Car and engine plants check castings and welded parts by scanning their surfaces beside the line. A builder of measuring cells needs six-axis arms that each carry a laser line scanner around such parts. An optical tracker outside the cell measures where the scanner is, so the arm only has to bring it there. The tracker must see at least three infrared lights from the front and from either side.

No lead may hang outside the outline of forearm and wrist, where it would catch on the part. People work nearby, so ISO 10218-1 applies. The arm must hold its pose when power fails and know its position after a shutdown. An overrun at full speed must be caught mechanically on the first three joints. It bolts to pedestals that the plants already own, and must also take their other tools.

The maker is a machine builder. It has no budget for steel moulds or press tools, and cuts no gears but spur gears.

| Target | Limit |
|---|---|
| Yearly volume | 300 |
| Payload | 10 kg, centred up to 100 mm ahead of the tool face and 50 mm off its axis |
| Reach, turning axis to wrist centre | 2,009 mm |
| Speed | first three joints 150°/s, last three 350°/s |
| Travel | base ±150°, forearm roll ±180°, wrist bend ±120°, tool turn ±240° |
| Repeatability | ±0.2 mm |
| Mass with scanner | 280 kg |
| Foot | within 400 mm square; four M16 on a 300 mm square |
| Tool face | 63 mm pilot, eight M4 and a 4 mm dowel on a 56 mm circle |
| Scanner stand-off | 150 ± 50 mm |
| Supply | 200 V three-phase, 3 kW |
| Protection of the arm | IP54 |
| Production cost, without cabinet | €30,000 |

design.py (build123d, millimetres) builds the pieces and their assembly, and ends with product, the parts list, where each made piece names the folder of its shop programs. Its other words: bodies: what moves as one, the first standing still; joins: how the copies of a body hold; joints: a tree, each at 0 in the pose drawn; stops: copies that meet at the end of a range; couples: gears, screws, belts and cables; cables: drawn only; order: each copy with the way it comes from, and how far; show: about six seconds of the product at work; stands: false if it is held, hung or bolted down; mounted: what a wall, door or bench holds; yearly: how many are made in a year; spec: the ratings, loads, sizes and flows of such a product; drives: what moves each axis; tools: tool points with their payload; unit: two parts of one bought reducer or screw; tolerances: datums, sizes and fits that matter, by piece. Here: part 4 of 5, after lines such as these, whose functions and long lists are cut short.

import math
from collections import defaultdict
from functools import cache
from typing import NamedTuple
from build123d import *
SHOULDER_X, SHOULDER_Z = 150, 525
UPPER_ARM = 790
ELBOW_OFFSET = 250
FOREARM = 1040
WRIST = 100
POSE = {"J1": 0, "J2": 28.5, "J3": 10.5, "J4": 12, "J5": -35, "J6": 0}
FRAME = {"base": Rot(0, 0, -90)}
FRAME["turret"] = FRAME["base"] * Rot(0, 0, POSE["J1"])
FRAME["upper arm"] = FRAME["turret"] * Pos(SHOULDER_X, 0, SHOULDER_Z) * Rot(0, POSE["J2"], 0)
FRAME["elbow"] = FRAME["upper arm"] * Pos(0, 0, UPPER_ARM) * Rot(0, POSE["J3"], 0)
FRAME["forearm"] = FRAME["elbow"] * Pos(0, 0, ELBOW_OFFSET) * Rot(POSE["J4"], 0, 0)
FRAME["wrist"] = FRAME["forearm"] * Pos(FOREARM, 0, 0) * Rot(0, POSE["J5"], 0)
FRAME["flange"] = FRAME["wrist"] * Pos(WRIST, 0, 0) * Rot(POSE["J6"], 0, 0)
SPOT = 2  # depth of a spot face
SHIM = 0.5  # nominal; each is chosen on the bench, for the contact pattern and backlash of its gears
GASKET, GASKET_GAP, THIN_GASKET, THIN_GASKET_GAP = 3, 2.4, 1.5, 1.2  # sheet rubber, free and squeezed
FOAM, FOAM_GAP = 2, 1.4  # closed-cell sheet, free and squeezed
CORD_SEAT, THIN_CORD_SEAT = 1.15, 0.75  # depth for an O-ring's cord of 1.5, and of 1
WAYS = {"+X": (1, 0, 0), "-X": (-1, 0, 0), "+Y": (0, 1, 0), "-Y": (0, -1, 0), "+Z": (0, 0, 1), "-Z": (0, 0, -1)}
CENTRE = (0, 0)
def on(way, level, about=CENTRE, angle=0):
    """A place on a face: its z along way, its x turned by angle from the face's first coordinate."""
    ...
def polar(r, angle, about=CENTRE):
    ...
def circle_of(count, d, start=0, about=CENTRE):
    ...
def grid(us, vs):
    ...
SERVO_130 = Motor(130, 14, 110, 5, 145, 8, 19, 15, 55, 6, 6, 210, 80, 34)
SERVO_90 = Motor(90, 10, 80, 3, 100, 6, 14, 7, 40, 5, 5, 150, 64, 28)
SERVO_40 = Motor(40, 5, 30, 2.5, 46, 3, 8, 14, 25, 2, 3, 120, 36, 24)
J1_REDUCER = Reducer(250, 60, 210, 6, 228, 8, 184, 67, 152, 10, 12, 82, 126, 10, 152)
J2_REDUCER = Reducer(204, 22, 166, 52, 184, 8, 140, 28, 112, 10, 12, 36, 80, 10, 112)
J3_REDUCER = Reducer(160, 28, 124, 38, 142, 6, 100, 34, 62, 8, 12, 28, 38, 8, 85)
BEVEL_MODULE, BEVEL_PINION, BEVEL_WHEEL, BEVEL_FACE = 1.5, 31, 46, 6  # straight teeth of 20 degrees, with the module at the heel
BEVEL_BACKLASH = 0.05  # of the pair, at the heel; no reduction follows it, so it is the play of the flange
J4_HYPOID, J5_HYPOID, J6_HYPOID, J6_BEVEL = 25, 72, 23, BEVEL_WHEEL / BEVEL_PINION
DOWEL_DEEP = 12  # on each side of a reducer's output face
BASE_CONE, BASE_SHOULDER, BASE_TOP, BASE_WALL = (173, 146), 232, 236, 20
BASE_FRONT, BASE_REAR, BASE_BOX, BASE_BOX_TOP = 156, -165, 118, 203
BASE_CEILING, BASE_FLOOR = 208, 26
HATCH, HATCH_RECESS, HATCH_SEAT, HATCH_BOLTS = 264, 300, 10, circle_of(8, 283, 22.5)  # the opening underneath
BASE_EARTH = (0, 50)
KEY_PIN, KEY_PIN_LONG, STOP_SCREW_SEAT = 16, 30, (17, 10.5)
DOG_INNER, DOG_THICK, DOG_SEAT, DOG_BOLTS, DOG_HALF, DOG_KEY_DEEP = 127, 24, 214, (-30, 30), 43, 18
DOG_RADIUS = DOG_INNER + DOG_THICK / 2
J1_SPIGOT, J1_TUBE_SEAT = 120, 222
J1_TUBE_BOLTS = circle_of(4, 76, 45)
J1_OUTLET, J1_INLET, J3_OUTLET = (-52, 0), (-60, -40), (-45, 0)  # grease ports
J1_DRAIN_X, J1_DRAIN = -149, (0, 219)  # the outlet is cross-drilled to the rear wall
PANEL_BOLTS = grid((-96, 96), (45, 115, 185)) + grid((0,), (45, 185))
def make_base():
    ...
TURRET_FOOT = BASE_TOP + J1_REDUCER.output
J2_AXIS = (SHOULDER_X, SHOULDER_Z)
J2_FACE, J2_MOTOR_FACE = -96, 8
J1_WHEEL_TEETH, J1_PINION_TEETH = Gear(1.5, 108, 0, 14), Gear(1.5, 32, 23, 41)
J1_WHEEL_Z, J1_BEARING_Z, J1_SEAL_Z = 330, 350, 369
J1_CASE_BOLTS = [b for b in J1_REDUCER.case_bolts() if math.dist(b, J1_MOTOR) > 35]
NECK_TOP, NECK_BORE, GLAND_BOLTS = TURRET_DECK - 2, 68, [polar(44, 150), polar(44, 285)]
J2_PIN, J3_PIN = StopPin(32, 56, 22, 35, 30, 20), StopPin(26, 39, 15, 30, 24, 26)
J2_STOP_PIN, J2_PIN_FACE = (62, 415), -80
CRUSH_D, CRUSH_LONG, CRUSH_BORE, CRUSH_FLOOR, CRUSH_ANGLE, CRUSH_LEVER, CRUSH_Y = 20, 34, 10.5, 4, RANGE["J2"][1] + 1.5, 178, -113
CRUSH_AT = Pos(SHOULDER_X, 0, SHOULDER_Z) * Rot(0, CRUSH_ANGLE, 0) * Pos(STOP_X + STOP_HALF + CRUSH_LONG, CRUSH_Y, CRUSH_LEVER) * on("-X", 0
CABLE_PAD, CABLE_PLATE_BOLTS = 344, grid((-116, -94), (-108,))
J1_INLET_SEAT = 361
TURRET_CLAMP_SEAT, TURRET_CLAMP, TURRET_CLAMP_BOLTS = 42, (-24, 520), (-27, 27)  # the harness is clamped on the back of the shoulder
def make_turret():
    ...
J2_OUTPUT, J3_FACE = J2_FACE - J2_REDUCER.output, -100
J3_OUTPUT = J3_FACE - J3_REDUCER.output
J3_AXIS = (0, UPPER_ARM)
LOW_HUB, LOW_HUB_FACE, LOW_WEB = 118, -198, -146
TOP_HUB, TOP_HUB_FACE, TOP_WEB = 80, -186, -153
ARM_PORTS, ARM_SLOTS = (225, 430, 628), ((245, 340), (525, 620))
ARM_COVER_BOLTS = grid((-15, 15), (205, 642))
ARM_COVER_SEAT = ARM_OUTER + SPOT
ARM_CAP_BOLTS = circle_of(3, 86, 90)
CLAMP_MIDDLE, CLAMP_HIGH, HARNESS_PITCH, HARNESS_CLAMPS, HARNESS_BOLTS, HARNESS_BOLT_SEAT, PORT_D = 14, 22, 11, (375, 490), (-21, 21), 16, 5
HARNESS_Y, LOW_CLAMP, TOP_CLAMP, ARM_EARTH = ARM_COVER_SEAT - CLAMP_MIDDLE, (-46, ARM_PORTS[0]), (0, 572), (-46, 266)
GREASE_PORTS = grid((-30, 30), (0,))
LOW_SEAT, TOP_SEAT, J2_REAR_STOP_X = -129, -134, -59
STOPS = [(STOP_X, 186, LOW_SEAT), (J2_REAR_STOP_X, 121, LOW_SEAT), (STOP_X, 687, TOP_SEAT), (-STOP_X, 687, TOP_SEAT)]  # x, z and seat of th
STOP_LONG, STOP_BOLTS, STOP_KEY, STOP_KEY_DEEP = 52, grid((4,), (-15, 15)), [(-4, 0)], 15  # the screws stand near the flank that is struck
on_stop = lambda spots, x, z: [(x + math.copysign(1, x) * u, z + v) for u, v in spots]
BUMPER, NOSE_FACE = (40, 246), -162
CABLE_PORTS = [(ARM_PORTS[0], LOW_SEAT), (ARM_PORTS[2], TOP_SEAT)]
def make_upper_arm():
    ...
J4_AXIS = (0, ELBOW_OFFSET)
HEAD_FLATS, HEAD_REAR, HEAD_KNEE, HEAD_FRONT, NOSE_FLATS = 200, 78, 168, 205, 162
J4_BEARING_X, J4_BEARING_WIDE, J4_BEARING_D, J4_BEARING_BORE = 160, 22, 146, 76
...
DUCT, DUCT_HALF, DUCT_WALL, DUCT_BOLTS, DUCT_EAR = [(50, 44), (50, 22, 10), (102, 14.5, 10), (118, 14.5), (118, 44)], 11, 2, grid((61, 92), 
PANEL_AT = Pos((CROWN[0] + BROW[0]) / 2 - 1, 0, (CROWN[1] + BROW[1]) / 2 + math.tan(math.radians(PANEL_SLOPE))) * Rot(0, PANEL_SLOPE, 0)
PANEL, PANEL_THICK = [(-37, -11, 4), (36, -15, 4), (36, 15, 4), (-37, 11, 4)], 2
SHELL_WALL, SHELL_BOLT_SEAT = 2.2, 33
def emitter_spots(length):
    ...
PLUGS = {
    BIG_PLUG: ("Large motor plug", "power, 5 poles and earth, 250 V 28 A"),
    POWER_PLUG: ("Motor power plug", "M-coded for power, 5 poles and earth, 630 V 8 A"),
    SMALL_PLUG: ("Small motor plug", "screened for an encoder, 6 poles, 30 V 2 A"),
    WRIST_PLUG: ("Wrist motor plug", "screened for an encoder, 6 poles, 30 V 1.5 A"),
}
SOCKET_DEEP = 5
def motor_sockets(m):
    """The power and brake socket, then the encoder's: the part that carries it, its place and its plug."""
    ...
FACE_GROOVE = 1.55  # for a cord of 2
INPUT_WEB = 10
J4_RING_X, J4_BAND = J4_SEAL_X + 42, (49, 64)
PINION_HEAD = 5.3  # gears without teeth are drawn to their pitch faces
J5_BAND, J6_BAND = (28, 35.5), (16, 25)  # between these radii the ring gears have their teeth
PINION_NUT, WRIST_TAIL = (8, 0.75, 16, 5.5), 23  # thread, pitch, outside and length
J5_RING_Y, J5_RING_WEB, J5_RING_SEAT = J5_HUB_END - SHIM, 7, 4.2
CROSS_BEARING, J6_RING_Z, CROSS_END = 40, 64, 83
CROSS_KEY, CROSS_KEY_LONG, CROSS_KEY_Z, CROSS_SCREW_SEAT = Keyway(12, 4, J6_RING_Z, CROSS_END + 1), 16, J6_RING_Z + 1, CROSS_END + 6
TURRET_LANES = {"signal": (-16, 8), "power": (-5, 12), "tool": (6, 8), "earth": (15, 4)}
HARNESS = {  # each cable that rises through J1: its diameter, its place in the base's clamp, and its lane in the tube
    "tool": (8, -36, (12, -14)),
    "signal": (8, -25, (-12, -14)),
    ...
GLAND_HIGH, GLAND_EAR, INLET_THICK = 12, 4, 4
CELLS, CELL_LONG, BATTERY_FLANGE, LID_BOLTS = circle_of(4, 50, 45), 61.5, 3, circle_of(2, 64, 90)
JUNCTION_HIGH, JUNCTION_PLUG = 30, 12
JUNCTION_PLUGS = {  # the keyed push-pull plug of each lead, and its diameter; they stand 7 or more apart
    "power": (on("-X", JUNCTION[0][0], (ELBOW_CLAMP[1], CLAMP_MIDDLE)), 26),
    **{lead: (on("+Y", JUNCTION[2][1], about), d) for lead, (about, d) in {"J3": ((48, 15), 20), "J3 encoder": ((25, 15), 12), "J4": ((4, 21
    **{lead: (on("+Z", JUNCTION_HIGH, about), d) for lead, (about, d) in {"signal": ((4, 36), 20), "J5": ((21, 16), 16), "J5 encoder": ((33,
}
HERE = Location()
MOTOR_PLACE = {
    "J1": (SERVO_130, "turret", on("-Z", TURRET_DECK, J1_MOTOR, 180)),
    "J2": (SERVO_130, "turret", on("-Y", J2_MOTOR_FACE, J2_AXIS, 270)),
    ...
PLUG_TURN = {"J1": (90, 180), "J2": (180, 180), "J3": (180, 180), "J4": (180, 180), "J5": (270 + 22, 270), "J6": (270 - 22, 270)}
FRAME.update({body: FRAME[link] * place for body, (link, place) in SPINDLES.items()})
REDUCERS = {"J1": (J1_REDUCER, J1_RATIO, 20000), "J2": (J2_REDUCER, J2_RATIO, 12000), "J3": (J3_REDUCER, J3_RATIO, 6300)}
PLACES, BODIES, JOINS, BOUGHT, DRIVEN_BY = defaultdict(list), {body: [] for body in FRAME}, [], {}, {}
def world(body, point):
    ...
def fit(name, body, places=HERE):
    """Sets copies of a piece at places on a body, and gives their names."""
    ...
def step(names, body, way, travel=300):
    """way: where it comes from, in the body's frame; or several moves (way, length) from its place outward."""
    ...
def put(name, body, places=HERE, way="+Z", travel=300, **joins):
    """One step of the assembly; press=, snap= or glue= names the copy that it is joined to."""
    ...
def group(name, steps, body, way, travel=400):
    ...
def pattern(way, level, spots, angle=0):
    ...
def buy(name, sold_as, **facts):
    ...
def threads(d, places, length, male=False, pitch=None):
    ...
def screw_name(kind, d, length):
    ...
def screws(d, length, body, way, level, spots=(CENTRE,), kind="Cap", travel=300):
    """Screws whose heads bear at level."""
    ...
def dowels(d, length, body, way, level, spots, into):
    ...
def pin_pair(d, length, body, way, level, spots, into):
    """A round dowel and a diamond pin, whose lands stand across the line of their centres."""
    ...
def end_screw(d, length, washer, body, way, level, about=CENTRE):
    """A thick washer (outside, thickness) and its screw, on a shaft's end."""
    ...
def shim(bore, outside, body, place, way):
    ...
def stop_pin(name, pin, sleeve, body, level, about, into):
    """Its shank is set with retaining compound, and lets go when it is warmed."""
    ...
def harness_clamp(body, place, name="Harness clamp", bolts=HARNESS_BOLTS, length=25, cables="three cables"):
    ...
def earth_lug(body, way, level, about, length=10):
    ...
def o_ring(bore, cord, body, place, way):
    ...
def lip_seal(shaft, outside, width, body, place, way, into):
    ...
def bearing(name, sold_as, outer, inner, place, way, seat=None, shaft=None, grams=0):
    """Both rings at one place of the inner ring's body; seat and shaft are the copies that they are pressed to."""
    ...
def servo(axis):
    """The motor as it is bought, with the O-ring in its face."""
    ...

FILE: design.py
def plug_places(axis):
    m, _, place = MOTOR_PLACE[axis]
    return [(place * at * Rot(Z=turn), plug) for (at, plug), turn in zip(motor_sockets(m).values(), PLUG_TURN[axis])]


def plugs(axis):
    steps = []
    for place, plug in plug_places(axis):
        name, duty = PLUGS[plug]
        buy(name, f"keyed angle plug with M{plug[2]} x 1 coupling ring, {duty}", grams=round(plug[0] ** 2 * plug[1] / 250), finish="black plastic", threads=threads(plug[2], [HERE], SOCKET_DEEP - 1, True, 1))
        steps.append(put(name, MOTOR_PLACE[axis][1], place, tuple(place.z_axis.direction), 100))
    return steps


def motor_screws(axis, length, spots=None):
    m, link, place = MOTOR_PLACE[axis]
    places = [place * at for at in pattern("-Z", -m.ear, spots or m.bolts())]
    return put(screw_name("Cap", m.screw, length), link, places, tuple(-place.z_axis.direction))


def pinion_on(axis, name, length, washer, screw):
    m = MOTOR_PLACE[axis][0]
    return [put(name, f"{axis} rotor", Pos(Z=m.collar)), *end_screw(m.end_screw, screw, washer, f"{axis} rotor", "+Z", m.collar + length)]


def reducer(axis, case, carrier, drive, input_threads=()):
    """case, carrier and drive: the body and the place of each of its three parts."""
    rv, ratio, grams = REDUCERS[axis]
    tapped = threads(rv.output_screw, pattern("+Z", rv.output, rv.output_bolts()), 2.2 * rv.output_screw)
    parts = {"case": (case, 0.42, "black paint", []), "carrier": (carrier, 0.53, "blackened steel", tapped), "input": (drive, 0.05, "steel", list(input_threads))}
    copies = [copy for part, (at, share, finish, holes) in parts.items() for copy in fit(buy(f"{axis} reducer {part}", f"cycloidal reducer {ratio}:1 with main bearings, {rv.outside} mm", grams=round(share * grams), finish=finish, threads=holes), *at)]
    (body, place), (output, face) = case, carrier
    rings = [o_ring(rv.body - 3, 2, body, place * Pos(Z=-2.9), tuple(-place.z_axis.direction)), o_ring(rv.face_seal, 2, output, face * Pos(Z=rv.output - FACE_GROOVE / 2), tuple(face.z_axis.direction))]
    return [step(copies, body, tuple(place.z_axis.direction)), *rings]


def case_screws(axis, length, body, way, level, spots):
    rv = REDUCERS[axis][0]
    return screws(rv.case_screw, length, body, way, level + (rv.flange - rv.case_screw - 1) * sum(WAYS[way]), spots)


def draw_screw(axis, length):
    m = MOTOR_PLACE[axis][0]
    return screws(m.end_screw, length, f"{axis} rotor", "+Z", m.reach + 1 + INPUT_WEB)


def gear_set(name, sold_as, grams, tapped=()):
    return buy(name, sold_as, material="case-hardened steel", finish="steel", grams=grams, threads=list(tapped))


def port_fitting(name, sold_as, finish):
    return buy(name, sold_as, finish=finish, grams=20, threads=threads(16, [HERE], 7, True))


# Base

PANEL_INSIDE = BASE_REAR - GASKET_GAP
PANEL_OUTSIDE = PANEL_INSIDE - CONNECTOR_PLATE.thickness
HATCH_INSIDE = HATCH_SEAT - GASKET_GAP
BATTERY_SEAT = PANEL_OUTSIDE - THIN_GASKET_GAP
BATTERY_MOUTH = BATTERY_SEAT - BATTERY_FLANGE
BATTERY_CASE = "battery case for four D cells, 6 V, with 0.5 A resettable fuse and gasketed lid, IP65"
ROUND_SOCKET = {"grams": 40, "finish": "nickel", "threads": threads(20, [HERE], 18, True, 1.5)}
PANEL_STEPS = [
    put("Connector plate", "base", on("+X", PANEL_OUTSIDE)),
    put(buy("Main socket", "modular heavy-duty connector, size 16B, 500 V: 6 contacts of 40 A, 20 of 16 A, and earth", grams=320, finish="grey paint"), "base", on("-X", PANEL_OUTSIDE, MAIN_SOCKET), "-X"),
    screws(4, 10, "base", "-X", PANEL_OUTSIDE - 5, MAIN_SOCKET_BOLTS),
    put(buy("Tool socket", "circular panel socket M20, 12 poles, 24 V 4 A", **ROUND_SOCKET), "base", on("-X", PANEL_OUTSIDE, TOOL_SOCKET), "-X"),
    put(buy("Encoder socket", "screened circular panel socket M20, 19 poles, 24 V 4 A", **ROUND_SOCKET), "base", on("-X", PANEL_OUTSIDE, ENCODER_SOCKET), "-X"),
    put(buy("Socket nut", "ring nut M20 x 1.5", material="brass", finish="nickel", threads=threads(20, [Pos(Z=4)], 4, pitch=1.5)), "base", pattern("+X", PANEL_INSIDE, [TOOL_SOCKET, ENCODER_SOCKET]), "+X"),
    *earth_lug("base", "+X", PANEL_INSIDE, EARTH, 6),
    put("Battery gasket", "base", on("+X", BATTERY_SEAT), "-X"),
    put(buy("Battery case", BATTERY_CASE, grams=140, finish="black plastic", threads=threads(4, pattern("+Z", BATTERY_FLANGE, LID_BOLTS), 10)), "base", on("-X", BATTERY_SEAT, BATTERY), "-X"),
    screws(4, 10, "base", "-X", BATTERY_MOUTH, BATTERY_BOLTS),
    put(buy("Cell", "alkaline D cell 1.5 V", grams=140, finish="grey paint"), "base", [on("-X", BATTERY_MOUTH + CELL_LONG, BATTERY) * Pos(*about) for about in CELLS], "-X"),
    put(buy("Battery lid", "lid of the " + BATTERY_CASE, grams=30, finish="black plastic"), "base", on("-X", BATTERY_MOUTH, BATTERY), "-X"),
    screws(4, 10, "base", "-X", BATTERY_MOUTH - BATTERY_FLANGE, [(BATTERY[0] + y, BATTERY[1] + z) for y, z in LID_BOLTS]),
]
PORT_GROMMET = buy("Port grommet", "sleeve grommet for a 56 mm hole", material="rubber", finish="black rubber")
BASE_STEPS = [
    put("Base", "base"),
    put("J1 cable tube", "base", Pos(Z=J1_TUBE_SEAT)),
    screws(4, 12, "base", "+Z", J1_TUBE_SEAT + 4, J1_TUBE_BOLTS),
    put(PORT_GROMMET, "base", on("-Z", BASE_CEILING - SPOT), "-Z", press="Base-1"),
    *earth_lug("base", "-Z", BASE_CEILING, BASE_EARTH),
    screws(10, 10, "base", "-X", J1_DRAIN_X + 2, [J1_DRAIN], "Set"),
    *pin_pair(J1_REDUCER.dowel, 2 * DOWEL_DEEP, "base", "+Z", BASE_TOP - DOWEL_DEEP, J1_REDUCER.dowels(), "Base-1"),
    dowels(KEY_PIN, KEY_PIN_LONG, "base", "+Z", DOG_SEAT - DOG_KEY_DEEP, [(DOG_RADIUS, 0)], "Base-1"),
    put("J1 stop tongue", "base", Pos(DOG_RADIUS, 0, DOG_SEAT)),
    screws(10, 30, "base", "+Z", DOG_SEAT + TONGUE_FOOT - STOP_SCREW_SEAT[1], grid((DOG_RADIUS,), DOG_BOLTS)),
    put("Panel gasket", "base", on("+X", PANEL_INSIDE), "-X"),
    *group("connector panel", PANEL_STEPS, "base", "-X"),
    screws(5, 16, "base", "-X", PANEL_OUTSIDE, PANEL_BOLTS, "Button"),
]
HATCH_STEPS = [
    put("Base gasket", "base", Pos(Z=HATCH_INSIDE), "-Z"),
    *group("base cover", [put("Base cover", "base", Pos(Z=HATCH_INSIDE - HATCH_COVER.thickness)), *harness_clamp("base", on("+Z", HATCH_INSIDE, (BASE_CLAMP_X, 0), 90), "Base clamp", BASE_CLAMP_BOLTS, 20, "eight cables")], "base", "-Z"),
    screws(5, 16, "base", "-Z", HATCH_INSIDE - HATCH_COVER.thickness, HATCH_BOLTS, "Button"),
]

# Turret, with J1 and J2

J1_PLACE, J2_PLACE, J3_PLACE = on("-Z", TURRET_FOOT), on("-Y", J2_FACE), on("-Y", J3_FACE)
J1_REDUCER_STEPS = [
    *reducer("J1", ("turret", J1_PLACE), ("base", J1_PLACE), ("J1 centre gear", Pos(Z=TURRET_FOOT - J1_WHEEL_Z)), threads(5, pattern("+Z", J1_WHEEL_Z + 2 - TURRET_FOOT, J1_SLEEVE_BOLTS), 12)),
    put("J1 centre gear", "J1 centre gear"),
    screws(5, 20, "J1 centre gear", "+Z", 14, J1_SLEEVE_BOLTS, "Countersunk"),
    bearing("Bearing 6815", "deep groove ball bearing 6815, 75 x 95 x 10", "turret", "J1 centre gear", Pos(Z=J1_BEARING_Z - J1_WHEEL_Z), "+Z", "Turret-1", "J1 centre gear-1", 150),
]

TURRET_STEPS = [
    put("Turret", "turret"),
    lip_seal(J1_TUBE_D, 80, 8, "turret", on("-Z", J1_SEAL_Z), "-Z", "Turret-1"),
    *group("J1 reducer", J1_REDUCER_STEPS, "turret", "-Z"),
    case_screws("J1", 65, "turret", "-Z", TURRET_FOOT, J1_CASE_BOLTS),
    dowels(KEY_PIN, KEY_PIN_LONG, "turret", "-Z", TURRET_FOOT + DOG_KEY_DEEP, [(-DOG_RADIUS, 0)], "Turret-1"),
    put("J1 dog", "turret", on("-Z", TURRET_FOOT, (-DOG_RADIUS, 0)), "-Z"),
    screws(10, 25, "turret", "-Z", TURRET_FOOT - DOG_FOOT + STOP_SCREW_SEAT[1], grid((-DOG_RADIUS,), DOG_BOLTS)),
    put(buy("J1 gland", "split cable gland for a 68 mm hole, eight cables, with strain relief, IP54", material="PA6", finish="black plastic"), "turret", Pos(Z=NECK_TOP)),
    screws(4, 10, "turret", "+Z", NECK_TOP + GLAND_EAR, GLAND_BOLTS),
    *harness_clamp("turret", on("-X", TURRET_CLAMP_SEAT, TURRET_CLAMP), "Turret clamp", TURRET_CLAMP_BOLTS, cables="four cables"),
    *stop_pin("J2 stop pin", J2_PIN, "J2 buffer sleeve", "turret", J2_PIN_FACE, J2_STOP_PIN, "Turret-1"),
    put("Crush tube", "turret", CRUSH_AT, tuple(CRUSH_AT.z_axis.direction)),
    put(screw_name("Cap", 6, 16), "turret", CRUSH_AT * Pos(Z=CRUSH_FLOOR), tuple(CRUSH_AT.z_axis.direction)),
    *group("J1 motor", [*servo("J1"), *pinion_on("J1", "J1 pinion", J1_PINION_TEETH.end, (26, 3), 20)], "turret", "+Z"),
    motor_screws("J1", 30),
    *plugs("J1"),
    screws(6, 10, "turret", "+Z", J1_INLET_SEAT, [J1_INLET]),
    put("Cable plate", "turret", Pos(Z=CABLE_PAD)),
    screws(6, 12, "turret", "+Z", CABLE_PAD + CABLE_PLATE.thickness, CABLE_PLATE_BOLTS),
    *group("J2 reducer", reducer("J2", ("turret", Pos(SHOULDER_X, 0, SHOULDER_Z) * J2_PLACE), ("upper arm", J2_PLACE), ("J2 rotor", Pos(Z=SERVO_130.collar))), "turret", "-Y"),
    case_screws("J2", 30, "turret", "-Y", J2_FACE, J2_REDUCER.case_bolts(J2_AXIS)),
    *group("J2 motor", servo("J2"), "turret", "+Y"),
    motor_screws("J2", 30),
    draw_screw("J2", 25),
    *plugs("J2"),
]

# Upper arm

SLEEVE_LONG, ARM_COVER_FACE = ARM_COVER_SEAT - ARM_COVER_WEB, ARM_COVER_WEB - ARM_COVER.thickness
CLAMP_SPOTS = [(x, z) for z, x in ARM_CLAMPS]
ARM_STEPS = [
    put("Upper arm", "upper arm"),
    put(PORT_GROMMET, "upper arm", [on("+Y", seat, (0, z)) for z, seat in CABLE_PORTS], "+Y", press="Upper arm-1"),
    *harness_clamp("upper arm", on("+Y", LOW_SEAT, LOW_CLAMP, 90)),
    *harness_clamp("upper arm", on("+Y", TOP_SEAT, TOP_CLAMP)),
    *earth_lug("upper arm", "+Y", LOW_SEAT, ARM_EARTH),
    *pin_pair(J2_REDUCER.dowel, 2 * DOWEL_DEEP, "upper arm", "+Y", J2_OUTPUT - DOWEL_DEEP, J2_REDUCER.dowels(), "Upper arm-1"),
    *pin_pair(J3_REDUCER.dowel, 2 * DOWEL_DEEP, "upper arm", "+Y", J3_OUTPUT - DOWEL_DEEP, J3_REDUCER.dowels(J3_AXIS), "Upper arm-1"),
    *[dowels(KEY_PIN, KEY_PIN_LONG, "upper arm", "+Y", seat - STOP_KEY_DEEP, on_stop(STOP_KEY, x, z), "Upper arm-1") for x, z, seat in STOPS],
    put("Stop block", "upper arm", [on("+Y", seat, (x, z), 180 * (x < 0)) for x, z, seat in STOPS], "+Y"),
    *[screws(10, 35, "upper arm", "+Y", seat + STOP_HIGH - STOP_SCREW_SEAT[1], on_stop(STOP_BOLTS, x, z)) for x, z, seat in STOPS],
    put(buy("Bumper", "rubber bumper 44 x 31 with M8 stud", material="rubber", finish="black rubber", grams=55, threads=threads(8, [HERE], 11, True)), "upper arm", on("+Y", LOW_SEAT, BUMPER), "+Y"),
]
ARM_COVER_STEPS = [
    put("Arm cover", "upper arm", on("+Y", ARM_COVER_FACE, CENTRE, 90)),
    put(buy("Hose saddle", "saddle clamp for a 26 mm conduit", material="PA6", finish="#b8b8b8 plastic"), "upper arm", pattern("-Y", ARM_COVER_FACE, CLAMP_SPOTS, 90), "-Y"),
    screws(5, 16, "upper arm", "-Y", ARM_COVER_FACE - 4.5, CLAMP_SPOTS),
    put(buy("Nut M5", "ISO4032 M5"), "upper arm", pattern("+Y", ARM_COVER_WEB, CLAMP_SPOTS), "+Y"),
]

# Elbow, with J3 and J4

on_j4 = lambda spots: [(y, ELBOW_OFFSET + z) for y, z in spots]
SLEEVE_PLACE, PIPE_PLACE = on("+X", J4_SEAL_X, CENTRE, 180), on("+X", PIPE_REAR, CENTRE, 180)
GRIP_PLACE = SLEEVE_PLACE * Rot(Z=GRIP_ANGLE) * Pos(X=GRIP_R)


def hypoid_set(ratio, starts, band, offset, pinion_d):
    """What the gear cutter is told: teeth, offset, and at the middle of the face the normal module and both spiral angles. Each pinion lies on the side that asks for a left hand."""
    d, lead = sum(band), 0
    for _ in range(9):
        spiral = math.pi / 2 - lead - math.asin(2 * abs(offset) / d)
        module = d / (ratio * starts) * math.cos(spiral)
        lead = math.asin(starts * module / pinion_d)
    angles = f"spiral angles {90 - math.degrees(lead):.0f} left hand and {math.degrees(spiral):.0f} right hand"
    return f"lapped hypoid reducer set {ratio}:1, {starts} and {ratio * starts} teeth, offset {abs(offset)}, normal module {module:.2f}, addendum 0.8, pressure angle 20, {angles}, 60 HRC"


J4_SET = hypoid_set(J4_HYPOID, 2, J4_BAND, J4_SHAFT[1], 19)
J5_SET = hypoid_set(J5_HYPOID, 1, J5_BAND, PINIONS[0][1], 2 * PINION_HEAD)
J6_SET = hypoid_set(J6_HYPOID, 2, J6_BAND, PINIONS[1][1], 2 * PINION_HEAD)
BEVEL_SET = f"lapped straight bevel gear set {BEVEL_PINION}:{BEVEL_WHEEL}, module {BEVEL_MODULE}, face {BEVEL_FACE}, pressure angle 20, backlash {BEVEL_BACKLASH} at most, 60 HRC, with ground bore and shaft"
J4_BEARING = bearing("J4 bearing", f"crossed roller bearing {J4_BEARING_BORE} x {J4_BEARING_D} x {J4_BEARING_WIDE} with bolt holes", "elbow", "forearm", on("+X", J4_BEARING_X), "-X", grams=1900)
PLACES["J4 bearing outer ring"] = [FRAME["elbow"] * on("+X", J4_BEARING_X, J4_AXIS)]
BOUGHT["J4 bearing outer ring"]["threads"] = threads(5, pattern("+Z", J4_BEARING_WIDE, J4_OUTER_BOLTS), 16)
J4_STACK_STEPS = [
    put(gear_set("J4 hypoid pinion", J4_SET, 230, threads(6, [on("-Z", -17)], 19.2)), "J4 shaft"),
    shim(20, 28, "J4 shaft", Pos(Z=J4_STACK_HIGH - J4_STACK_LOW), "-Z"),
    *[bearing("Bearing 7004", "angular contact ball bearing 7004, 20 x 42 x 12", "elbow", "J4 shaft", Pos(Z=z), "-Z", "Elbow casing-1", "J4 hypoid pinion-1", 68) for z in (42, 30)],
    put("J4 spacer", "J4 shaft", Pos(Z=24), "-Z"),
    put("J4 outer spacer", "elbow", on("+Z", J4_STACK_LOW + 24, J4_SHAFT), "-Z"),  # matched to the inner one, for the preload
    *[bearing("Bearing 7004", "angular contact ball bearing 7004, 20 x 42 x 12", "elbow", "J4 shaft", Pos(Z=z), "-Z", "Elbow casing-1", "J4 hypoid pinion-1", 68) for z in (12, 0)],
]
REAR_COVER_STEPS = [
    put("Elbow rear cover", "elbow", on("+X", PIPE_REAR, J4_AXIS)),
    lip_seal(REEL_D, PIPE_SEAL, REAR_COVER_THICK, "elbow", on("-X", PIPE_REAR + REAR_COVER_THICK, J4_AXIS), "+X", "Elbow rear cover-1"),
]
ELBOW_STEPS = [
    put("Elbow casing", "elbow"),
    J4_BEARING,
    screws(5, 30, "elbow", "+X", HEAD_FRONT - 6, on_j4(J4_OUTER_BOLTS)),
    lip_seal(J4_SEAL_LAND, 120, 10, "elbow", on("-X", HEAD_FRONT, J4_AXIS), "+X", "Elbow casing-1"),
    *group("forearm tube", [put("Forearm tube", "forearm"), put("J4 seal sleeve", "forearm", on("-X", ROOT_START), "-X", press="Forearm tube-1")], "forearm", "+X"),
    put("J4 ring shim", "forearm", on("-X", J4_BEARING_X), "-X"),
    put(gear_set("J4 hypoid ring", J4_SET, 1000), "forearm", on("+X", J4_RING_X), "-X"),
    put("J4 sleeve", "forearm", SLEEVE_PLACE, "-X"),
    screws(5, 90, "forearm", "-X", J4_SEAL_X + 6, J4_INNER_BOLTS),
    lip_seal(J4_RIM, 150, J4_RIM_WIDE, "elbow", on("+X", J4_SEAL_X, J4_AXIS), "-X", "Elbow casing-1"),
    put("Ribbon hub", "forearm", SLEEVE_PLACE, "-X"),
    put(buy("Ribbon grip", "slit rubber grip for four flat cables 10 x 2.5", material="rubber", finish="black rubber"), "forearm", GRIP_PLACE, "-X", press="Ribbon hub-1"),
    *group("J4 pipe", [put("J4 pipe", "forearm", PIPE_PLACE), put("Conduit", "forearm", PIPE_PLACE * Pos(Z=CONDUIT_SEAT), "+X", glue="J4 pipe-1")], "forearm", "-X", 650),
    screws(4, 50, "forearm", "-X", PIPE_REAR, [(-u, -v) for u, v in REEL_BOLTS]),
    *group("J4 pinion shaft", J4_STACK_STEPS, "elbow", "-Z"),
    put("J4 retainer", "elbow", on("-Z", J4_STACK_LOW, J4_SHAFT), "-Z"),
    screws(4, 10, "elbow", "-Z", J4_STACK_LOW - J4_RETAINER.thickness, [(J4_SHAFT[0] + x, J4_SHAFT[1] + y) for x, y in J4_RETAINER_BOLTS]),
    put("J4 wheel", "J4 shaft", Pos(Z=-J4_WHEEL_KEY.end), "-Z"),
    *end_screw(6, 20, (26, 3), "J4 shaft", "-Z", -J4_WHEEL_KEY.end),
    *pin_pair(4, 16, "elbow", "-Z", GEARBOX_FOOT + 7.5, J4_PLATE_DOWELS, "Elbow casing-1"),
    put("J4 motor plate", "elbow", HERE, "-Z"),
    screws(5, 20, "elbow", "-Z", J4_MOTOR_FACE, J4_PLATE_BOLTS),
    screws(6, 10, "elbow", "-Z", J4_MOTOR_FACE, [J4_DRAIN]),
    *group("J4 motor", [*servo("J4"), *pinion_on("J4", "J4 pinion", J4_PINION_TEETH.end, (12, 1.5), 10)], "elbow", "-Z"),
    motor_screws("J4", 12),
    *plugs("J4"),
    put(port_fitting("Sight glass", "oil sight glass M16 x 1.5", "nickel"), "elbow", on("+Y", SIGHT_SEAT, SIGHT_GLASS), "+Y"),
    put(port_fitting("Filler plug", "sealed screw plug M16 x 1.5", "black plastic"), "elbow", on("+Z", RAIL_TOP - 8, FILLER)),
    *stop_pin("J3 stop pin", J3_PIN, "Buffer sleeve", "elbow", J3_FACE + 3, J3_STOP_PIN, "Elbow casing-1"),
    *group("J3 reducer", reducer("J3", ("elbow", J3_PLACE), ("upper arm", Pos(Z=UPPER_ARM) * J3_PLACE), ("J3 rotor", Pos(Z=SERVO_90.collar))), "elbow", "-Y"),
    case_screws("J3", 35, "elbow", "-Y", J3_FACE, J3_REDUCER.case_bolts()),
    *group("J3 motor", servo("J3"), "elbow", "+Y"),
    motor_screws("J3", 25),
    draw_screw("J3", 20),
    screws(6, 6, "elbow", "-X", CHEEK_REAR + 1, [J3_OUTLET], "Set"),
    *plugs("J3"),
    put(buy("Junction block", "sealed connector block with ten keyed plugs: 4 motor circuits of 250 V 15 A from a trunk plug of 19 poles, and 4 encoder circuits of 30 V on plugs of other sizes", grams=220, finish="black plastic"), "elbow", Pos(Z=SHELF_TOP)),
    screws(5, 16, "elbow", "+Z", SHELF_TOP + 8, JUNCTION_BOLTS),
    *harness_clamp("elbow", on("+Z", SHELF_TOP, ELBOW_CLAMP, 90)),
    put(buy("Inlet gland", "split gland plate for four flat cables 10 x 2.5, with strain relief", material="PA6", finish="#b8b8b8 plastic"), "elbow", on("+Y", HEAD_FLATS / 2, (INLET_X, ELBOW_OFFSET)), "+Y"),
    screws(4, 12, "elbow", "+Y", HEAD_FLATS / 2 + INLET_THICK, [(INLET_X, ELBOW_OFFSET + z) for z in INLET_BOLTS]),
    put("Rear gasket", "elbow", on("+X", HEAD_REAR - THIN_GASKET_GAP, J4_AXIS), "-X"),
    *group("rear cover", REAR_COVER_STEPS, "elbow", "-X"),
    screws(4, 16, "elbow", "-X", PIPE_REAR, on_j4(REAR_COVER_BOLTS), "Button"),
    put("J4 motor cover", "elbow", on("-X", HEAD_FRONT + SKIN, CENTRE, 90), "+X"),
    screws(4, 10, "elbow", "+X", HEAD_FRONT + SKIN, J4_COVER_BOLTS, "Button"),
    screws(4, 10, "elbow", "+Y", COVER_PAD + SKIN, [COVER_PAD_BOLT]),
]

# Wrist, with J5 and J6

on_j5 = lambda spots: [(FOREARM + x, z) for x, z in spots]
BEVEL_PLACE = on("+X", -WRIST)
FLANGE_STEPS = [
    put("Tool flange", "flange", on("+X", 0)),
    bearing("J6 bearing", f"crossed roller bearing {J6_BEARING_BORE} x {J6_BEARING_D} x {J6_BEARING_WIDE}", "wrist", "flange", on("+X", J6_BEARING_X - WRIST), "-X", None, "Tool flange-1", 90),
    put("J6 lock nut", "flange", BEVEL_PLACE * Pos(Z=NUT_X), "-X"),
    shim(BEVEL_SEAT, 70, "flange", BEVEL_PLACE * Pos(Z=NUT_X - SHIM), "-X"),
    put(buy("Bevel key", "parallel key DIN 6885-3 A 5 x 3 x 14", material="steel"), "flange", BEVEL_PLACE * Pos(BEVEL_KEY_FLOOR, 0, BEVEL_KEY_X), "+Y", press="Tool flange-1"),
    put(gear_set("Bevel ring", BEVEL_SET, 200), "flange", BEVEL_PLACE, "-X", press="Tool flange-1"),
]
WRIST_HOUSING_STEPS = [
    put("Wrist housing", "wrist"),
    put("J5 seal sleeve", "wrist", on("-Y", WRIST_CHEEK), "-Y", press="Wrist housing-1"),
    put(gear_set("Cross shaft", BEVEL_SET, 150, threads(4, [Pos(Z=CROSS_END)], 12.8)), "cross shaft", HERE, "-Z"),
    shim(12, 18, "cross shaft", Pos(Z=CROSS_BEARING - SHIM), "+Z"),
    bearing("Bearing 7901", "angular contact ball bearing 7901, 12 x 24 x 6", "wrist", "cross shaft", Pos(Z=CROSS_BEARING), "+Z", "Wrist housing-1", "Cross shaft-1"),
    put("Cross shaft spacer", "cross shaft", Pos(Z=CROSS_BEARING + 6)),
    shim(12, 18, "cross shaft", Pos(Z=J6_RING_Z - SHIM), "+Z"),
    put(buy("Parallel key", "parallel key DIN 6885 A 4 x 4 x 16", material="steel"), "cross shaft", Pos(Z=CROSS_KEY_Z), "+X", press="Cross shaft-1"),
    *pin_pair(4, 12, "wrist", "-Y", J5_HUB_END + 6, J5_RING_DOWELS, "Wrist housing-1"),
    *group("flange", FLANGE_STEPS, "wrist", "+X"),
    o_ring(J6_BEARING_D, 1, "wrist", on("+X", J6_HOUSING_X - THIN_CORD_SEAT / 2), "+X"),
    put("J6 housing", "wrist", on("+X", J6_HOUSING_X), "+X"),
    screws(4, 30, "wrist", "+X", J6_HOUSING_X + J6_HOUSING_LONG - J6_BOLT_SEAT, J6_BOLTS),
    lip_seal(FLANGE_PILOT, J6_BEARING_D, J6_SEAL_WIDE, "wrist", on("-X", J6_HOUSING_X + J6_HOUSING_LONG), "+X", "J6 housing-1"),
    lip_seal(54, 65, 6, "wrist", on("+X", BARREL_REAR), "-X", "Wrist housing-1"),
    *group("wrist cap", [put("Wrist cap", "wrist", on("+Y", WRIST_CAP_SEAT)), o_ring(49.5, 1.5, "wrist", on("+Y", WRIST_CAP_SEAT - 3.05), "-Y")], "wrist", "+Y"),
    screws(3, 8, "wrist", "+Y", WRIST_CAP_SEAT + 3, [(x, -z) for x, z in WRIST_CAP_BOLTS], "Countersunk"),
]


def wrist_pinion_shaft(axis, sold_as):
    body = f"{axis} shaft"
    pair = lambda z: bearing("Bearing 7200", "angular contact ball bearing 7200 B of a matched pair, 10 x 30 x 9", "forearm", body, Pos(Z=z), "-Z", "Wrist gear case-1", f"{axis} hypoid pinion-1", 30)
    steps = [put(gear_set(f"{axis} hypoid pinion", sold_as, 100, threads(PINION_NUT[0], [Pos(Z=-15)], WRIST_TAIL - 15, True, PINION_NUT[1])), body), shim(THRUST_BORE, 16, body, Pos(Z=2 * THRUST_WIDE), "-Z"), pair(THRUST_WIDE), pair(0)]
    return group(f"{axis} pinion shaft", steps, "forearm", "-X")


def wrist_drive(axis, side):
    motor = [*servo(axis), *pinion_on(axis, "Wrist pinion", WRIST_PINION_TEETH.end, (12, 1.5), 10)]
    return [*group(f"{axis} motor", motor, "forearm", "-X"), motor_screws(axis, 10, circle_of(2, SERVO_40.circle, 45 * side))]


buy("Pinion lock nut", "self-locking slotted shaft nut M{} x {}, {} x {}".format(*PINION_NUT), material="steel", finish="blackened steel", threads=threads(PINION_NUT[0], [Pos(Z=PINION_NUT[3])], PINION_NUT[3], pitch=PINION_NUT[1]))
J6_RING_STEPS = [  # the bearing is pressed on at the bench, with the gear's hub on the anvil
    put(gear_set("J6 hypoid ring", J6_SET, 100), "cross shaft"),
    bearing("Bearing 7902", "angular contact ball bearing 7902, 15 x 28 x 7", "forearm", "cross shaft", Pos(Z=TAIL_BEARING), "+Z", None, "J6 hypoid ring-1", 16),
]
WRIST_STEPS = [
    put("Wrist gear case", "forearm"),
    bearing("J5 bearing", f"crossed roller bearing {J5_BEARING_BORE} x {J5_BEARING_D} x {J5_BEARING_WIDE}", "forearm", "wrist", on("+Y", J5_HUB_END), "+Y", None, "Wrist housing-1", 150),
    o_ring(J5_BEARING_D, 1.5, "forearm", on("+Y", J5_BEARING_FACE - CORD_SEAT / 2, J5_AXIS), "+Y"),
    put("J5 retainer", "forearm", on("+Y", J5_BEARING_FACE, J5_AXIS), "+Y"),
    screws(4, 10, "forearm", "+Y", J5_BEARING_FACE + 4, on_j5(J5_RETAINER_BOLTS), "Countersunk"),
    lip_seal(J5_SEAL_LAND, 58, 4, "forearm", on("-Y", J5_BEARING_FACE + 4, J5_AXIS), "+Y", "J5 retainer-1"),
    *group("wrist housing", WRIST_HOUSING_STEPS, "forearm", "+Y"),
    shim(J5_BEARING_BORE, 55, "wrist", on("-Y", J5_HUB_END), "-Y"),
    put(gear_set("J5 hypoid ring", J5_SET, 190), "wrist", on("-Y", J5_RING_Y), "-Y"),
    screws(4, 12, "wrist", "-Y", J5_RING_Y - J5_RING_WEB + J5_RING_SEAT, J5_RING_BOLTS),
    put(buy("Needle bearing", "drawn cup needle roller bearing HK1210, 12 x 16 x 10", material="bearing steel", grams=5), "forearm", pattern("+X", NEEDLE_X, PINIONS), "-X", press="Wrist gear case-1"),
    *wrist_pinion_shaft("J5", J5_SET),
    *wrist_pinion_shaft("J6", J6_SET),
    put("Thrust retainer", "forearm", on("+X", SPUR_FLOOR - THRUST_RETAINER.thickness), "-X"),
    screws(4, 16, "forearm", "-X", SPUR_FLOOR - THRUST_RETAINER.thickness, THRUST_BOLTS),
    *[s for body in ("J5 shaft", "J6 shaft") for s in (put("Wrist wheel", body, Pos(Z=-WRIST_WHEEL_KEY.end), "-Z"), put("Pinion lock nut", body, on("-Z", -WRIST_WHEEL_KEY.end), "-Z"))],
    *group("J6 ring gear", J6_RING_STEPS, "cross shaft", "+Z"),
    screws(4, 16, "cross shaft", "+Z", CROSS_SCREW_SEAT),
    shim(22, TAIL_D, "forearm", on("-Y", -TAIL_BEARING - TAIL_WIDE, J5_AXIS), "-Y"),  # sets the preload of the cross shaft
    o_ring(75, 1.5, "forearm", on("-Y", GEAR_COVER_SEAT + CORD_SEAT / 2, J5_AXIS), "-Y"),
    put("Wrist gear cover", "forearm", HERE, "-Y"),
    screws(4, 12, "forearm", "-Y", GEAR_COVER_BOLT_SEAT, GEAR_COVER_BOLTS),
    put("Filler plug", "forearm", on("-Y", SIDE + 1.5, WRIST_FILLER), "-Y"),
    dowels(4, 24, "forearm", "-X", PLATE_FRONT + 7, CASE_DOWELS, "Wrist gear case-1"),
    put("Wrist motor plate", "forearm", HERE, "-X"),
    screws(4, 16, "forearm", "-X", PLATE_REAR + 4.5, CASE_BOLTS),
    *wrist_drive("J5", 1),
    *wrist_drive("J6", -1),
    put("Forearm body", "forearm", HERE, "-X", 400),
    screws(5, 45, "forearm", "-X", WINDOW_END, STEP_BOLTS, travel=350),
    screws(5, 25, "forearm", "-X", WINDOW_END, BAY_BOLTS, travel=350),
    put(PORT_GROMMET, "forearm", on("-X", BULKHEAD), "-X", press="Forearm body-1"),
]

# Scanner

EMITTER_D, EMITTER_LONG = 4.9, 4
LASER_PLACE = Pos(LASER_AT[0], 0, LASER_AT[1])
CAMERA_PLACE = Pos(CAMERA_AT[0], 0, CAMERA_AT[1]) * Rot(0, -CAMERA_TILT, 0)

RIGHT_PINS, LEFT_PINS = pattern("-Y", -FRAME_HALF, SIDE_PINS), pattern("+Y", FRAME_HALF, SIDE_PINS)
NOSE_PINS = pattern("+X", SCANNER_FRONT, FRONT_PINS, FRONT_PIN_TURN)


def marker_pin(name, place, length):
    steps = [put(name, "flange", place, glue="Scanner frame-1")]
    pin, emitter = steps[0]["put"][0], buy("Infrared emitter", "infrared LED 850 nm 1.5 V 100 mA", grams=0.2, finish="black plastic")
    steps.append(put(emitter, "flange", place * Pos(Z=length - EMITTER_LONG), tuple(place.z_axis.direction), glue=pin))
    steps.append(put(emitter, "flange", [place * at for at in pattern("+X", PIN_D / 2 - EMITTER_LONG - 0.4, emitter_spots(length))], tuple(place.x_axis.direction), glue=pin))
    return group(pin.lower().replace("-", " "), steps, "flange", tuple(place.z_axis.direction))


SCANNER_STEPS = [
    put("Scanner frame", "flange"),
    *[put(buy(f"Window {d}", f"coated optical window {d} x 2", material="glass", finish="clear"), "flange", on("-Z", seat, (x, 0)), "-Z", glue="Scanner frame-1") for x, d, seat in WINDOWS],
    put(buy("Line laser", "line laser module 658 nm, class 2M, 5 V 0.5 W", grams=35, finish="black anodised"), "flange", LASER_PLACE, "-Y"),
    put(buy("Receiver camera", "triangulation camera module with lens, 5 V 2 W", grams=70, finish="black anodised"), "flange", CAMERA_PLACE, "-Y"),
    screws(3, 10, "flange", "-Y", WEB[0] - 6, LASER_BOLTS + CAMERA_BOLTS),
    put(buy("Board spacer", "spacer sleeve 3.2 x 6 x 4", material="PA6", finish="white plastic"), "flange", pattern("-Y", WEB[0], BOARD_BOLTS), "-Y"),
    put("Scanner board", "flange", on("-Y", BOARD_SEAT, BOARD_AT), "-Y"),
    screws(3, 10, "flange", "-Y", BOARD_SEAT - BOARD_THICK, BOARD_BOLTS),
    put("Status panel", "flange", PANEL_AT * Pos(Z=-PANEL_THICK), tuple(PANEL_AT.z_axis.direction), glue="Scanner frame-1"),
    *[s for place in RIGHT_PINS[:2] + LEFT_PINS[:2] for s in marker_pin("Side pin", place, SIDE_PIN_LONG)],
    *[s for place in RIGHT_PINS[2:] + LEFT_PINS[2:] for s in marker_pin("Short pin", place, SHORT_PIN_LONG)],
    *[s for place in NOSE_PINS for s in marker_pin("Front pin", place, FRONT_PIN_LONG)],
    *[s for name, way, side in (("Right shell", "-Y", -1), ("Left shell", "+Y", 1)) for s in (put(name, "flange", HERE, way), screws(3, 20, "flange", way, side * SHELL_BOLT_SEAT, SHELL_BOLTS))],
    put(buy("Scanner plug", "circular connector M16 x 1.5, 12 poles, 24 V 4 A, with strain relief", grams=30, finish="black plastic", threads=threads(16, [HERE], 14, True)), "flange", on("+Z", SHELF[1], INLET)),
    put("Lead duct", "flange", HERE, (-0.6, 0, -0.8)),
    screws(3, 10, "flange", "-Z", SHELF[0] - DUCT_EAR, DUCT_BOLTS),
    dowels(3, 10, "flange", "-X", SCANNER_REAR + 5, [HUB_DOWEL], "Scanner frame-1"),
    put("Adapter hub", "flange", on("+X", HUB_X), "-X"),
    screws(8, 35, "flange", "-X", HUB_X + HUB_BOLT_SEAT),
    put("Adapter body", "flange", on("+X", RING_FRONT), "-X"),
    screws(5, 20, "flange", "-X", RING_FRONT + HUB_SCREW_SEAT, HUB_BOLTS),
]

ORDER = [
    *BASE_STEPS,
    *group("turret", TURRET_STEPS, "base", "+Z"),
    screws(10, 45, "base", "-Z", BASE_CEILING, J1_REDUCER.output_bolts()),
    *HATCH_STEPS,
    *group("upper arm", ARM_STEPS, "upper arm", "-Y"),
    put("J2 bolt ring", "upper arm", on("-Y", LOW_WEB), "-Y"),
    screws(10, 45, "upper arm", "-Y", LOW_WEB - J2_BOLT_RING.thickness, J2_REDUCER.output_bolts()),
    screws(6, 10, "upper arm", "-Y", LOW_WEB, GREASE_PORTS),
    *group("elbow", ELBOW_STEPS, "upper arm", "+Y"),
    put("J3 bolt ring", "upper arm", on("-Y", TOP_WEB, J3_AXIS), "-Y"),
    screws(8, 40, "upper arm", "-Y", TOP_WEB - J3_BOLT_RING.thickness, J3_REDUCER.output_bolts(J3_AXIS)),
    screws(6, 10, "upper arm", "-Y", TOP_WEB, [J3_AXIS]),
    put("Arm cap", "upper arm", on("-Y", TOP_HUB_FACE + ARM_CAP.thickness, J3_AXIS), "-Y"),
    screws(3, 8, "upper arm", "-Y", TOP_HUB_FACE, [(x, UPPER_ARM + z) for x, z in ARM_CAP_BOLTS], "Button"),
    put(buy("Centre cap", "push-in cap for an 18 mm hole", material="rubber", finish="black rubber"), "upper arm", on("-Y", TOP_HUB_FACE, J3_AXIS), "-Y", snap="Arm cap-1"),
    *[s for z in HARNESS_CLAMPS for s in harness_clamp("upper arm", on("-Y", ARM_COVER_SEAT, (0, z)))],
    put(buy("Cover sleeve", "spacer sleeve 5.5 x 10 x 30", material="steel", finish="zinc steel"), "upper arm", pattern("-Y", ARM_COVER_SEAT, ARM_COVER_BOLTS), "-Y"),
    *group("arm cover", ARM_COVER_STEPS, "upper arm", "-Y"),
    screws(5, 40, "upper arm", "-Y", ARM_COVER_FACE, ARM_COVER_BOLTS),
    *pin_pair(5, 16, "forearm", "+X", TUBE_END - TUBE_DOWEL_DEEP, TUBE_DOWELS, "Forearm tube-1"),
    put("Lead bracket", "forearm", on("+X", TUBE_END), "+X"),
    screws(4, 12, "forearm", "+X", TUBE_END + LEAD_BRACKET.thickness, BRACKET_BOLTS),
    put(buy("Lead clamp", "stacked twin clamp with rubber liners, four leads", material="PA6", finish="black plastic"), "forearm", on("+Y", LEAD_CLAMP_SEAT, (LEAD_CLAMP_X, 0)), "+Y"),
    screws(4, 25, "forearm", "+Y", LEAD_CLAMP_SEAT + LEAD_CLAMP_HIGH, [(LEAD_CLAMP_X, 0)]),
    *group("wrist unit", WRIST_STEPS, "forearm", "+X"),
    put(screw_name("Cap", 6, 30), "forearm", pattern("-X", TUBE_FLANGE, TUBE_BOLTS[:2]), [("-X", 200), ("-Y", 150)]),  # the driver lies along the tube
    screws(6, 30, "forearm", "-X", TUBE_FLANGE, TUBE_BOLTS[2:], travel=200),
    *plugs("J5"),
    *plugs("J6"),
    put("Side gasket", "forearm", on("-Y", SIDE_COVER_SEAT + FOAM - FOAM_GAP), "-Y"),
    put("Forearm side cover", "forearm", on("-Y", SIDE_COVER_SEAT - FOAM_GAP), "-Y"),
    screws(4, 10, "forearm", "-Y", SIDE_COVER_SEAT - FOAM_GAP - SIDE_COVER.thickness, SIDE_COVER_BOLTS, "Button"),
    dowels(4, 12, "flange", "+X", -5.5, [FLANGE_DOWEL], "Tool flange-1"),
    put("Adapter ring", "flange", on("+X", 0), "+X"),
    put(buy("Cable grip", "slit rubber cable grip 11.6 x 10 x 12 for an 8 mm cable", material="rubber", finish="black rubber"), "flange", on("-Y", -34, (CABLE_OUT, 0)), "+X", press="Adapter ring-1"),
    screws(4, 16, "flange", "+X", RING_FRONT - 5, FLANGE_BOLTS),
    *group("scanner", SCANNER_STEPS, "flange", "+X"),
    screws(5, 25, "flange", "+X", RING_FRONT + BODY_LONG - 6, ADAPTER_BOLTS),
]



def cable(d, *runs, finish="black rubber"):
    """runs: (body, corners). A corner is rounded to a little over three diameters, or to its fourth number."""
    corners = [(body, Vector(world(body, tuple(c)[:3])), (*c, 3.3 * d)[3]) for body, points in runs for c in points]
    ways = [(b[1] - a[1]).normalized() for a, b in zip(corners, corners[1:])]
    through = [(*corners[0][:2], ways[0])]
    for (body, at, r), before, after in zip(corners[1:], ways, ways[1:]):
        run = r * math.tan(math.radians(before.get_angle(after)) / 2)
        through += [(body, at - before * run, before), (body, at + after * run, after)] if run > 0.2 else [(body, at, after)]
    through.append((*corners[-1][:2], ways[-1]))
    return {"d": d, "finish": finish, "through": [[body, [round(v, 2) for v in at], [round(v, 4) for v in way]] for body, at, way in through]}


def into_plug(axis, k, lead):
    place, (side, high, _) = plug_places(axis)[k]
    return [(place * Pos(side / 2 + 6 + out, 0, high / 2)).position for out in (lead, 0)]


def from_junction(lead, out=0):
    place = Pos(Z=SHELF_TOP) * JUNCTION_PLUGS[lead][0]
    return [tuple((place * Pos(Z=JUNCTION_PLUG + run)).position) for run in sorted({0, out})]


def up_the_base(lead, start):
    """From a socket down to the clamp on the base's cover, and in a slack bow, which takes the twist of J1, to its lane in the tube."""
    (d, row, lane), (_, y, z), low = HARNESS[lead], start, HATCH_INSIDE + CLAMP_MIDDLE
    fall = [(-98 + 3 * (12 - d), y, z), (-92 + 3 * (12 - d), row, low)] if z > 90 else [(-122, y, z), (-70, row, low)]
    nest = lane[0] + 20 * (d < 6)
    return "base", [start, *fall, (72 + nest, row, low), (72 + nest, row, 88 + nest / 2), (*lane, 146 + nest), (*lane, BASE_TOP)]


def above_gland(lead, z):
    return (*HARNESS[lead][2], z)


# Over J2 the harness makes one bow of 740 from the clamp on the turret to the clamp on the upper arm; at 160 degrees it needs 630.
# A corrugated wear sleeve holds its four cables together, keeps the bow wide and off the stops, and takes the rubbing on the shoulder.
J2_BOW, SLEEVE_D = [(-130, -35, 740), (-85, -85, 935)], 32


def j2_loop(lead):
    """From the gland up through the turret's clamp, and along the bow."""
    lane, _ = TURRET_LANES[lead]
    x, y, z = TURRET_CLAMP_SEAT - CLAMP_MIDDLE, TURRET_CLAMP[0] + lane, TURRET_CLAMP[1]
    aside, out = (5, 8) if lead == "earth" else (lane + 5, 0)
    return "turret", [above_gland(lead, 418), (x, y, z - 26), (x, y, z + 75, 3 * SLEEVE_D), *[(u - out, v + aside, w + out * (1.5 * k - 0.3), 3 * SLEEVE_D) for k, (u, v, w) in enumerate(J2_BOW)]]


def wear_sleeve():
    x, y, z = TURRET_CLAMP_SEAT - CLAMP_MIDDLE, TURRET_CLAMP[0] - 3, TURRET_CLAMP[1]
    bow = [(*corner, 3 * SLEEVE_D) for corner in [(x, y, z + 75), *J2_BOW]]
    return cable(SLEEVE_D, ("turret", [(x, y, z + 27), *bow]), ("upper arm", [(-112, LOW_SEAT + CLAMP_MIDDLE + 3, LOW_CLAMP[1])]), finish="black plastic")


def up_the_arm(side):
    """Through the clamp at the arm's lowest port and two clamps under its cover; out of the top port, and down through the clamp that holds it 7 clear of the elbow."""
    x, (_, slot_end), (slot_start, _) = HARNESS_PITCH * side, *ARM_SLOTS
    (low, y_low), (high, y_high) = [(z, seat + CLAMP_MIDDLE) for z, seat in CABLE_PORTS]
    inside = [(x + 4, -188, low - x), (x, HARNESS_Y, slot_end - 10), (x, HARNESS_Y, slot_start + 5), (x, -200, high)]
    return "upper arm", [(-98, y_low, low - x), (x + 4, y_low, low - x), *inside, (x, y_high, high), (x, y_high, 500 - 1.5 * x)]


def j3_loop(side):
    """Behind the elbow, with slack for all of J3, and through the clamp on its shelf."""
    y, z = ELBOW_CLAMP[1] - HARNESS_PITCH * side, SHELF_TOP + CLAMP_MIDDLE
    return [(-150 - 12 * side, -84, -255 - 12 * side), (-190 - 14 * side, y + 28, -30), (-150 - 12 * side, y, z), (ELBOW_CLAMP[0] + 10, y, z)]


def ribbon_layer(axis):
    return INLET_X + (RIBBON_WIDE + 0.5) * {"J5": -0.5, "J6": 0.5}[axis]


def flat_cable(axis, k):
    """A wrist motor's power (k = 0) or encoder lead: in at the side of the elbow, a little over three turns round the hub, and through its grip."""
    layer, out, steps = ribbon_layer(axis), (0.5 - k) * (RIBBON + 0.1), 25
    outer, inner, sweep = CHAMBER_D / 2 - 4 + out, REEL_D / 2 + 3 + out, 180 + GRIP_ANGLE + 42 + POSE["J4"] - 4 * 360
    radii = [outer + (inner - outer) * n / steps for n in range(steps)]
    spiral = [(layer, *polar(r / math.cos(math.pi / 8), sweep * n / steps, J4_AXIS), 0.7 * r) for n, r in enumerate(radii)][1:]
    plug, rise = from_junction(axis + " encoder" * k, 18 + 3 * k)
    elbow = [plug, rise, (rise[0], 116 + 3 * k, rise[2]), (layer, 116 + 3 * k, 200), (layer, 116 + 3 * k, ELBOW_OFFSET - out), (layer, outer + 5, ELBOW_OFFSET - out, 14 - out), *spiral]
    lip, end = [tuple((GRIP_PLACE * Pos(out, along, layer - J4_SEAL_X)).position) for along in (30 + out, -GRIP_LONG / 2)]
    return cable(RIBBON, ("elbow", elbow), ("forearm", [(*lip, 15 + out), end]))


def tail(axis, k):
    """The same lead's cores go on in a round jacket: through the sleeve, beside the conduit in a braided sleeve, and through the clamp to their plug."""
    d, side, z = TAILS[k], 1 if axis == "J5" else -1, ribbon_layer(axis) - J4_SEAL_X + (k - 0.5) * RIBBON_WIDE / 2
    bend = 13 - z
    on_pipe = lambda along, ahead: (*(SLEEVE_PLACE * Pos(*polar(TAIL_R + 0.6, WAY_HALF - math.degrees(along / TAIL_R)), ahead)).position, 3.05 * d)
    grip = [(*(GRIP_PLACE * Pos(0, -along, z)).position, 3.05 * d) for along in (GRIP_LONG / 2, 15)]
    turn = [on_pipe(*polar(bend / math.cos(math.pi / 12), angle, (0, z + bend))) for angle in (-75, -45, -15)]
    clamp = [(LEAD_CLAMP_X + along, LEAD_CLAMP_SEAT + LEAD_LANES[k], side * LEAD_LANE_Z) for along in (-16, 13)]
    corner, end = into_plug(axis, k, 42 if k else 16)
    beside = [] if k else [(x, -79, corner.Z) for x in (722, 770)]
    return cable(d, ("forearm", [*grip, *turn, on_pipe(bend, TUBE_END + 10 - J4_SEAL_X), *clamp, *beside, corner, end]))


def to_board(plug, shift=0):
    x, z = BOARD_AT[0] + BOARD_PLUGS[plug][0], BOARD_AT[1] + BOARD_PLUGS[plug][1] + shift
    return [(x, -14, z), (x, BOARD_SEAT - BOARD_THICK, z)]


def marker_leads():
    across = lambda pin, out: tuple((pin * Pos(math.copysign(PIN_D / 2 + out, BOARD_AT[0] - pin.position.X), 0, 5)).position)
    (x, z), runs = WEB_HOLE, []
    for pin in RIGHT_PINS:
        runs.append([across(pin, 0), across(pin, 16)])
    for k, pin in enumerate(LEFT_PINS):
        runs.append([across(pin, 0), across(pin, 22), (x + 2 * k - 2, 26, z), (x + 2 * k - 2, -14, z)])
    for (_, height), turn in zip(FRONT_PINS, (236, 235)):
        runs.append([(SCANNER_FRONT - PIN_STUD, 0, height), (turn, 0, height), (turn, -16, height)])
    return [cable(1.4, ("flange", run + to_board("markers", 4 * k - 14))) for run, k in zip(runs, (6, 7, 0, 2, 3, 4, 5, 1))]


main_pole = lambda y, z: (PANEL_OUTSIDE + 22, MAIN_SOCKET[0] + y, MAIN_SOCKET[1] + z)
round_pole = lambda socket, y=0, z=0: (PANEL_OUTSIDE + 18, socket[0] + y, socket[1] + z)
EARTH_STUD, GREEN_YELLOW = (PANEL_INSIDE + 6, *EARTH), "#9ab520 plastic"
CABLES = [
    cable(9, up_the_base("J1", main_pole(8, 27)), ("turret", [above_gland("J1", 425), (-74, 22, 470), *into_plug("J1", 0, 60)])),
    cable(5, up_the_base("J1 encoder", round_pole(ENCODER_SOCKET, 5, 3)), ("turret", [above_gland("J1 encoder", 560), *into_plug("J1", 1, 71)])),
    cable(9, up_the_base("J2", main_pole(-3, 12)), ("turret", [above_gland("J2", 432), (-100, 2, 440), *into_plug("J2", 0, 226)])),
    cable(5, up_the_base("J2 encoder", round_pole(ENCODER_SOCKET, 4, -4)), ("turret", [above_gland("J2 encoder", 478), (-115, 3, 478), *into_plug("J2", 1, 251)])),
    cable(12, up_the_base("power", main_pole(-8, -12)), j2_loop("power"), up_the_arm(0), ("elbow", [*j3_loop(0), *from_junction("power")])),
    cable(8, up_the_base("signal", round_pole(ENCODER_SOCKET, -4)), j2_loop("signal"), up_the_arm(-1), ("elbow", [*j3_loop(-1)[:3], (-49, *j3_loop(-1)[3][1:]), (-49, 36, 170), *from_junction("signal", 28)[::-1]])),
    cable(  # the scanner's cable: through the J4 pipe, in four turns of slack for J4, J5 and J6 along the conduit, through the hollow wrist and out of the adapter
        8,
        up_the_base("tool", round_pole(TOOL_SOCKET)),
        j2_loop("tool"),
        up_the_arm(1),
        ("elbow", [*j3_loop(1)[:3], (-49, *j3_loop(1)[3][1:]), (-49, 20, 190), (0, 0, ELBOW_OFFSET)]),
        ("forearm", [(150, 0, 0), (195, *polar(14, -10)), *[(210 + 15 * k, *polar(20, 60 * k), 25.5) for k in range(1, 25)], (600, *polar(14, 70)), (645, 0, 0), (670, 0, 0), (770, 29, 8), (950, 29, 8)]),
        ("wrist", [(-62, 8, 10), (20, 4, 0)]),
        ("flange", [(CABLE_OUT, 4, 0), (CABLE_OUT, -78, 0), (38, -64, 122, 32), (INLET[0], 0, 124, 32), (INLET[0], 0, SHELF[1] + 17)]),
    ),
    wear_sleeve(),
    cable(7, ("elbow", [*from_junction("J3", 34), *into_plug("J3", 0, 24)])),
    cable(5, ("elbow", [*from_junction("J3 encoder", 14), (31, 134, 115), *into_plug("J3", 1, 17)])),
    cable(6, ("elbow", [*from_junction("J4", 53), (70, 115, 122), *into_plug("J4", 0, 31)])),
    cable(5, ("elbow", [*from_junction("J4 encoder", 62), (68, 124, 107), *into_plug("J4", 1, 42)])),
    *[part(axis, k) for axis in ("J5", "J6") for k in (0, 1) for part in (flat_cable, tail)],
    cable(4, ("base", [(BATTERY_SEAT + CELL_LONG + 1, *BATTERY), (-88, *BATTERY), (-88, -27, 80), (-135, -22, 77), round_pole(ENCODER_SOCKET, 0, 7)])),
    cable(3, ("base", [EARTH_STUD, (-132, *EARTH), (-132, 45, 80), main_pole(-10, -35)]), finish=GREEN_YELLOW),
    cable(3, ("base", [EARTH_STUD, (-135, EARTH[0] + 4, EARTH[1] + 8), (-110, 22, 165), (*BASE_EARTH, 175), (*BASE_EARTH, BASE_CEILING - 6)]), finish=GREEN_YELLOW),
    cable(4, up_the_base("earth", EARTH_STUD), j2_loop("earth"), ("upper arm", [(-104, -110, 256), (-76, -108, ARM_EARTH[1]), (ARM_EARTH[0], -108, ARM_EARTH[1]), (ARM_EARTH[0], LOW_SEAT + 6, ARM_EARTH[1])]), finish=GREEN_YELLOW),
    cable(3, ("flange", [(INLET[0], 0, SHELF[1] - 17), (INLET[0], 0, 25.8, 9), (100, 0, 21), (126, 0, 21, 9), (133, -14, 19, 9), *to_board("supply")])),
    cable(2, ("flange", [(LASER_PLACE * Pos(Z=28)).position, (LASER_PLACE * Pos(Z=36)).position, *to_board("laser")])),
    cable(2.5, ("flange", [(CAMERA_PLACE * Pos(Z=15)).position, (CAMERA_PLACE * Pos(Z=25)).position, *to_board("camera")])),
    *marker_leads(),
]


if __name__ == "__main__":
    assembly = Compound(children=[
        *[place * make_connector_plate() for place in PLACES["Connector plate"]],  # Connector plate
        *[place * make_base() for place in PLACES["Base"]],  # Base
        *[place * make_j1_cable_tube() for place in PLACES["J1 cable tube"]],  # J1 cable tube
        *[place * make_j1_centre_gear() for place in PLACES["J1 centre gear"]],  # J1 centre gear
        *[place * make_turret() for place in PLACES["Turret"]],  # Turret
        *[place * make_j1_pinion() for place in PLACES["J1 pinion"]],  # J1 pinion
        *[place * make_cable_plate() for place in PLACES["Cable plate"]],  # Cable plate
        *[place * make_upper_arm() for place in PLACES["Upper arm"]],  # Upper arm
        *[place * make_stop_block() for place in PLACES["Stop block"]],  # Stop block
        *[place * make_arm_cover() for place in PLACES["Arm cover"]],  # Arm cover
        *[place * make_j4_spacer() for place in PLACES["J4 spacer"]],  # J4 spacer
        *[place * make_elbow_casing() for place in PLACES["Elbow casing"]],  # Elbow casing
        *[place * make_forearm_tube() for place in PLACES["Forearm tube"]],  # Forearm tube
        *[place * make_j4_sleeve() for place in PLACES["J4 sleeve"]],  # J4 sleeve
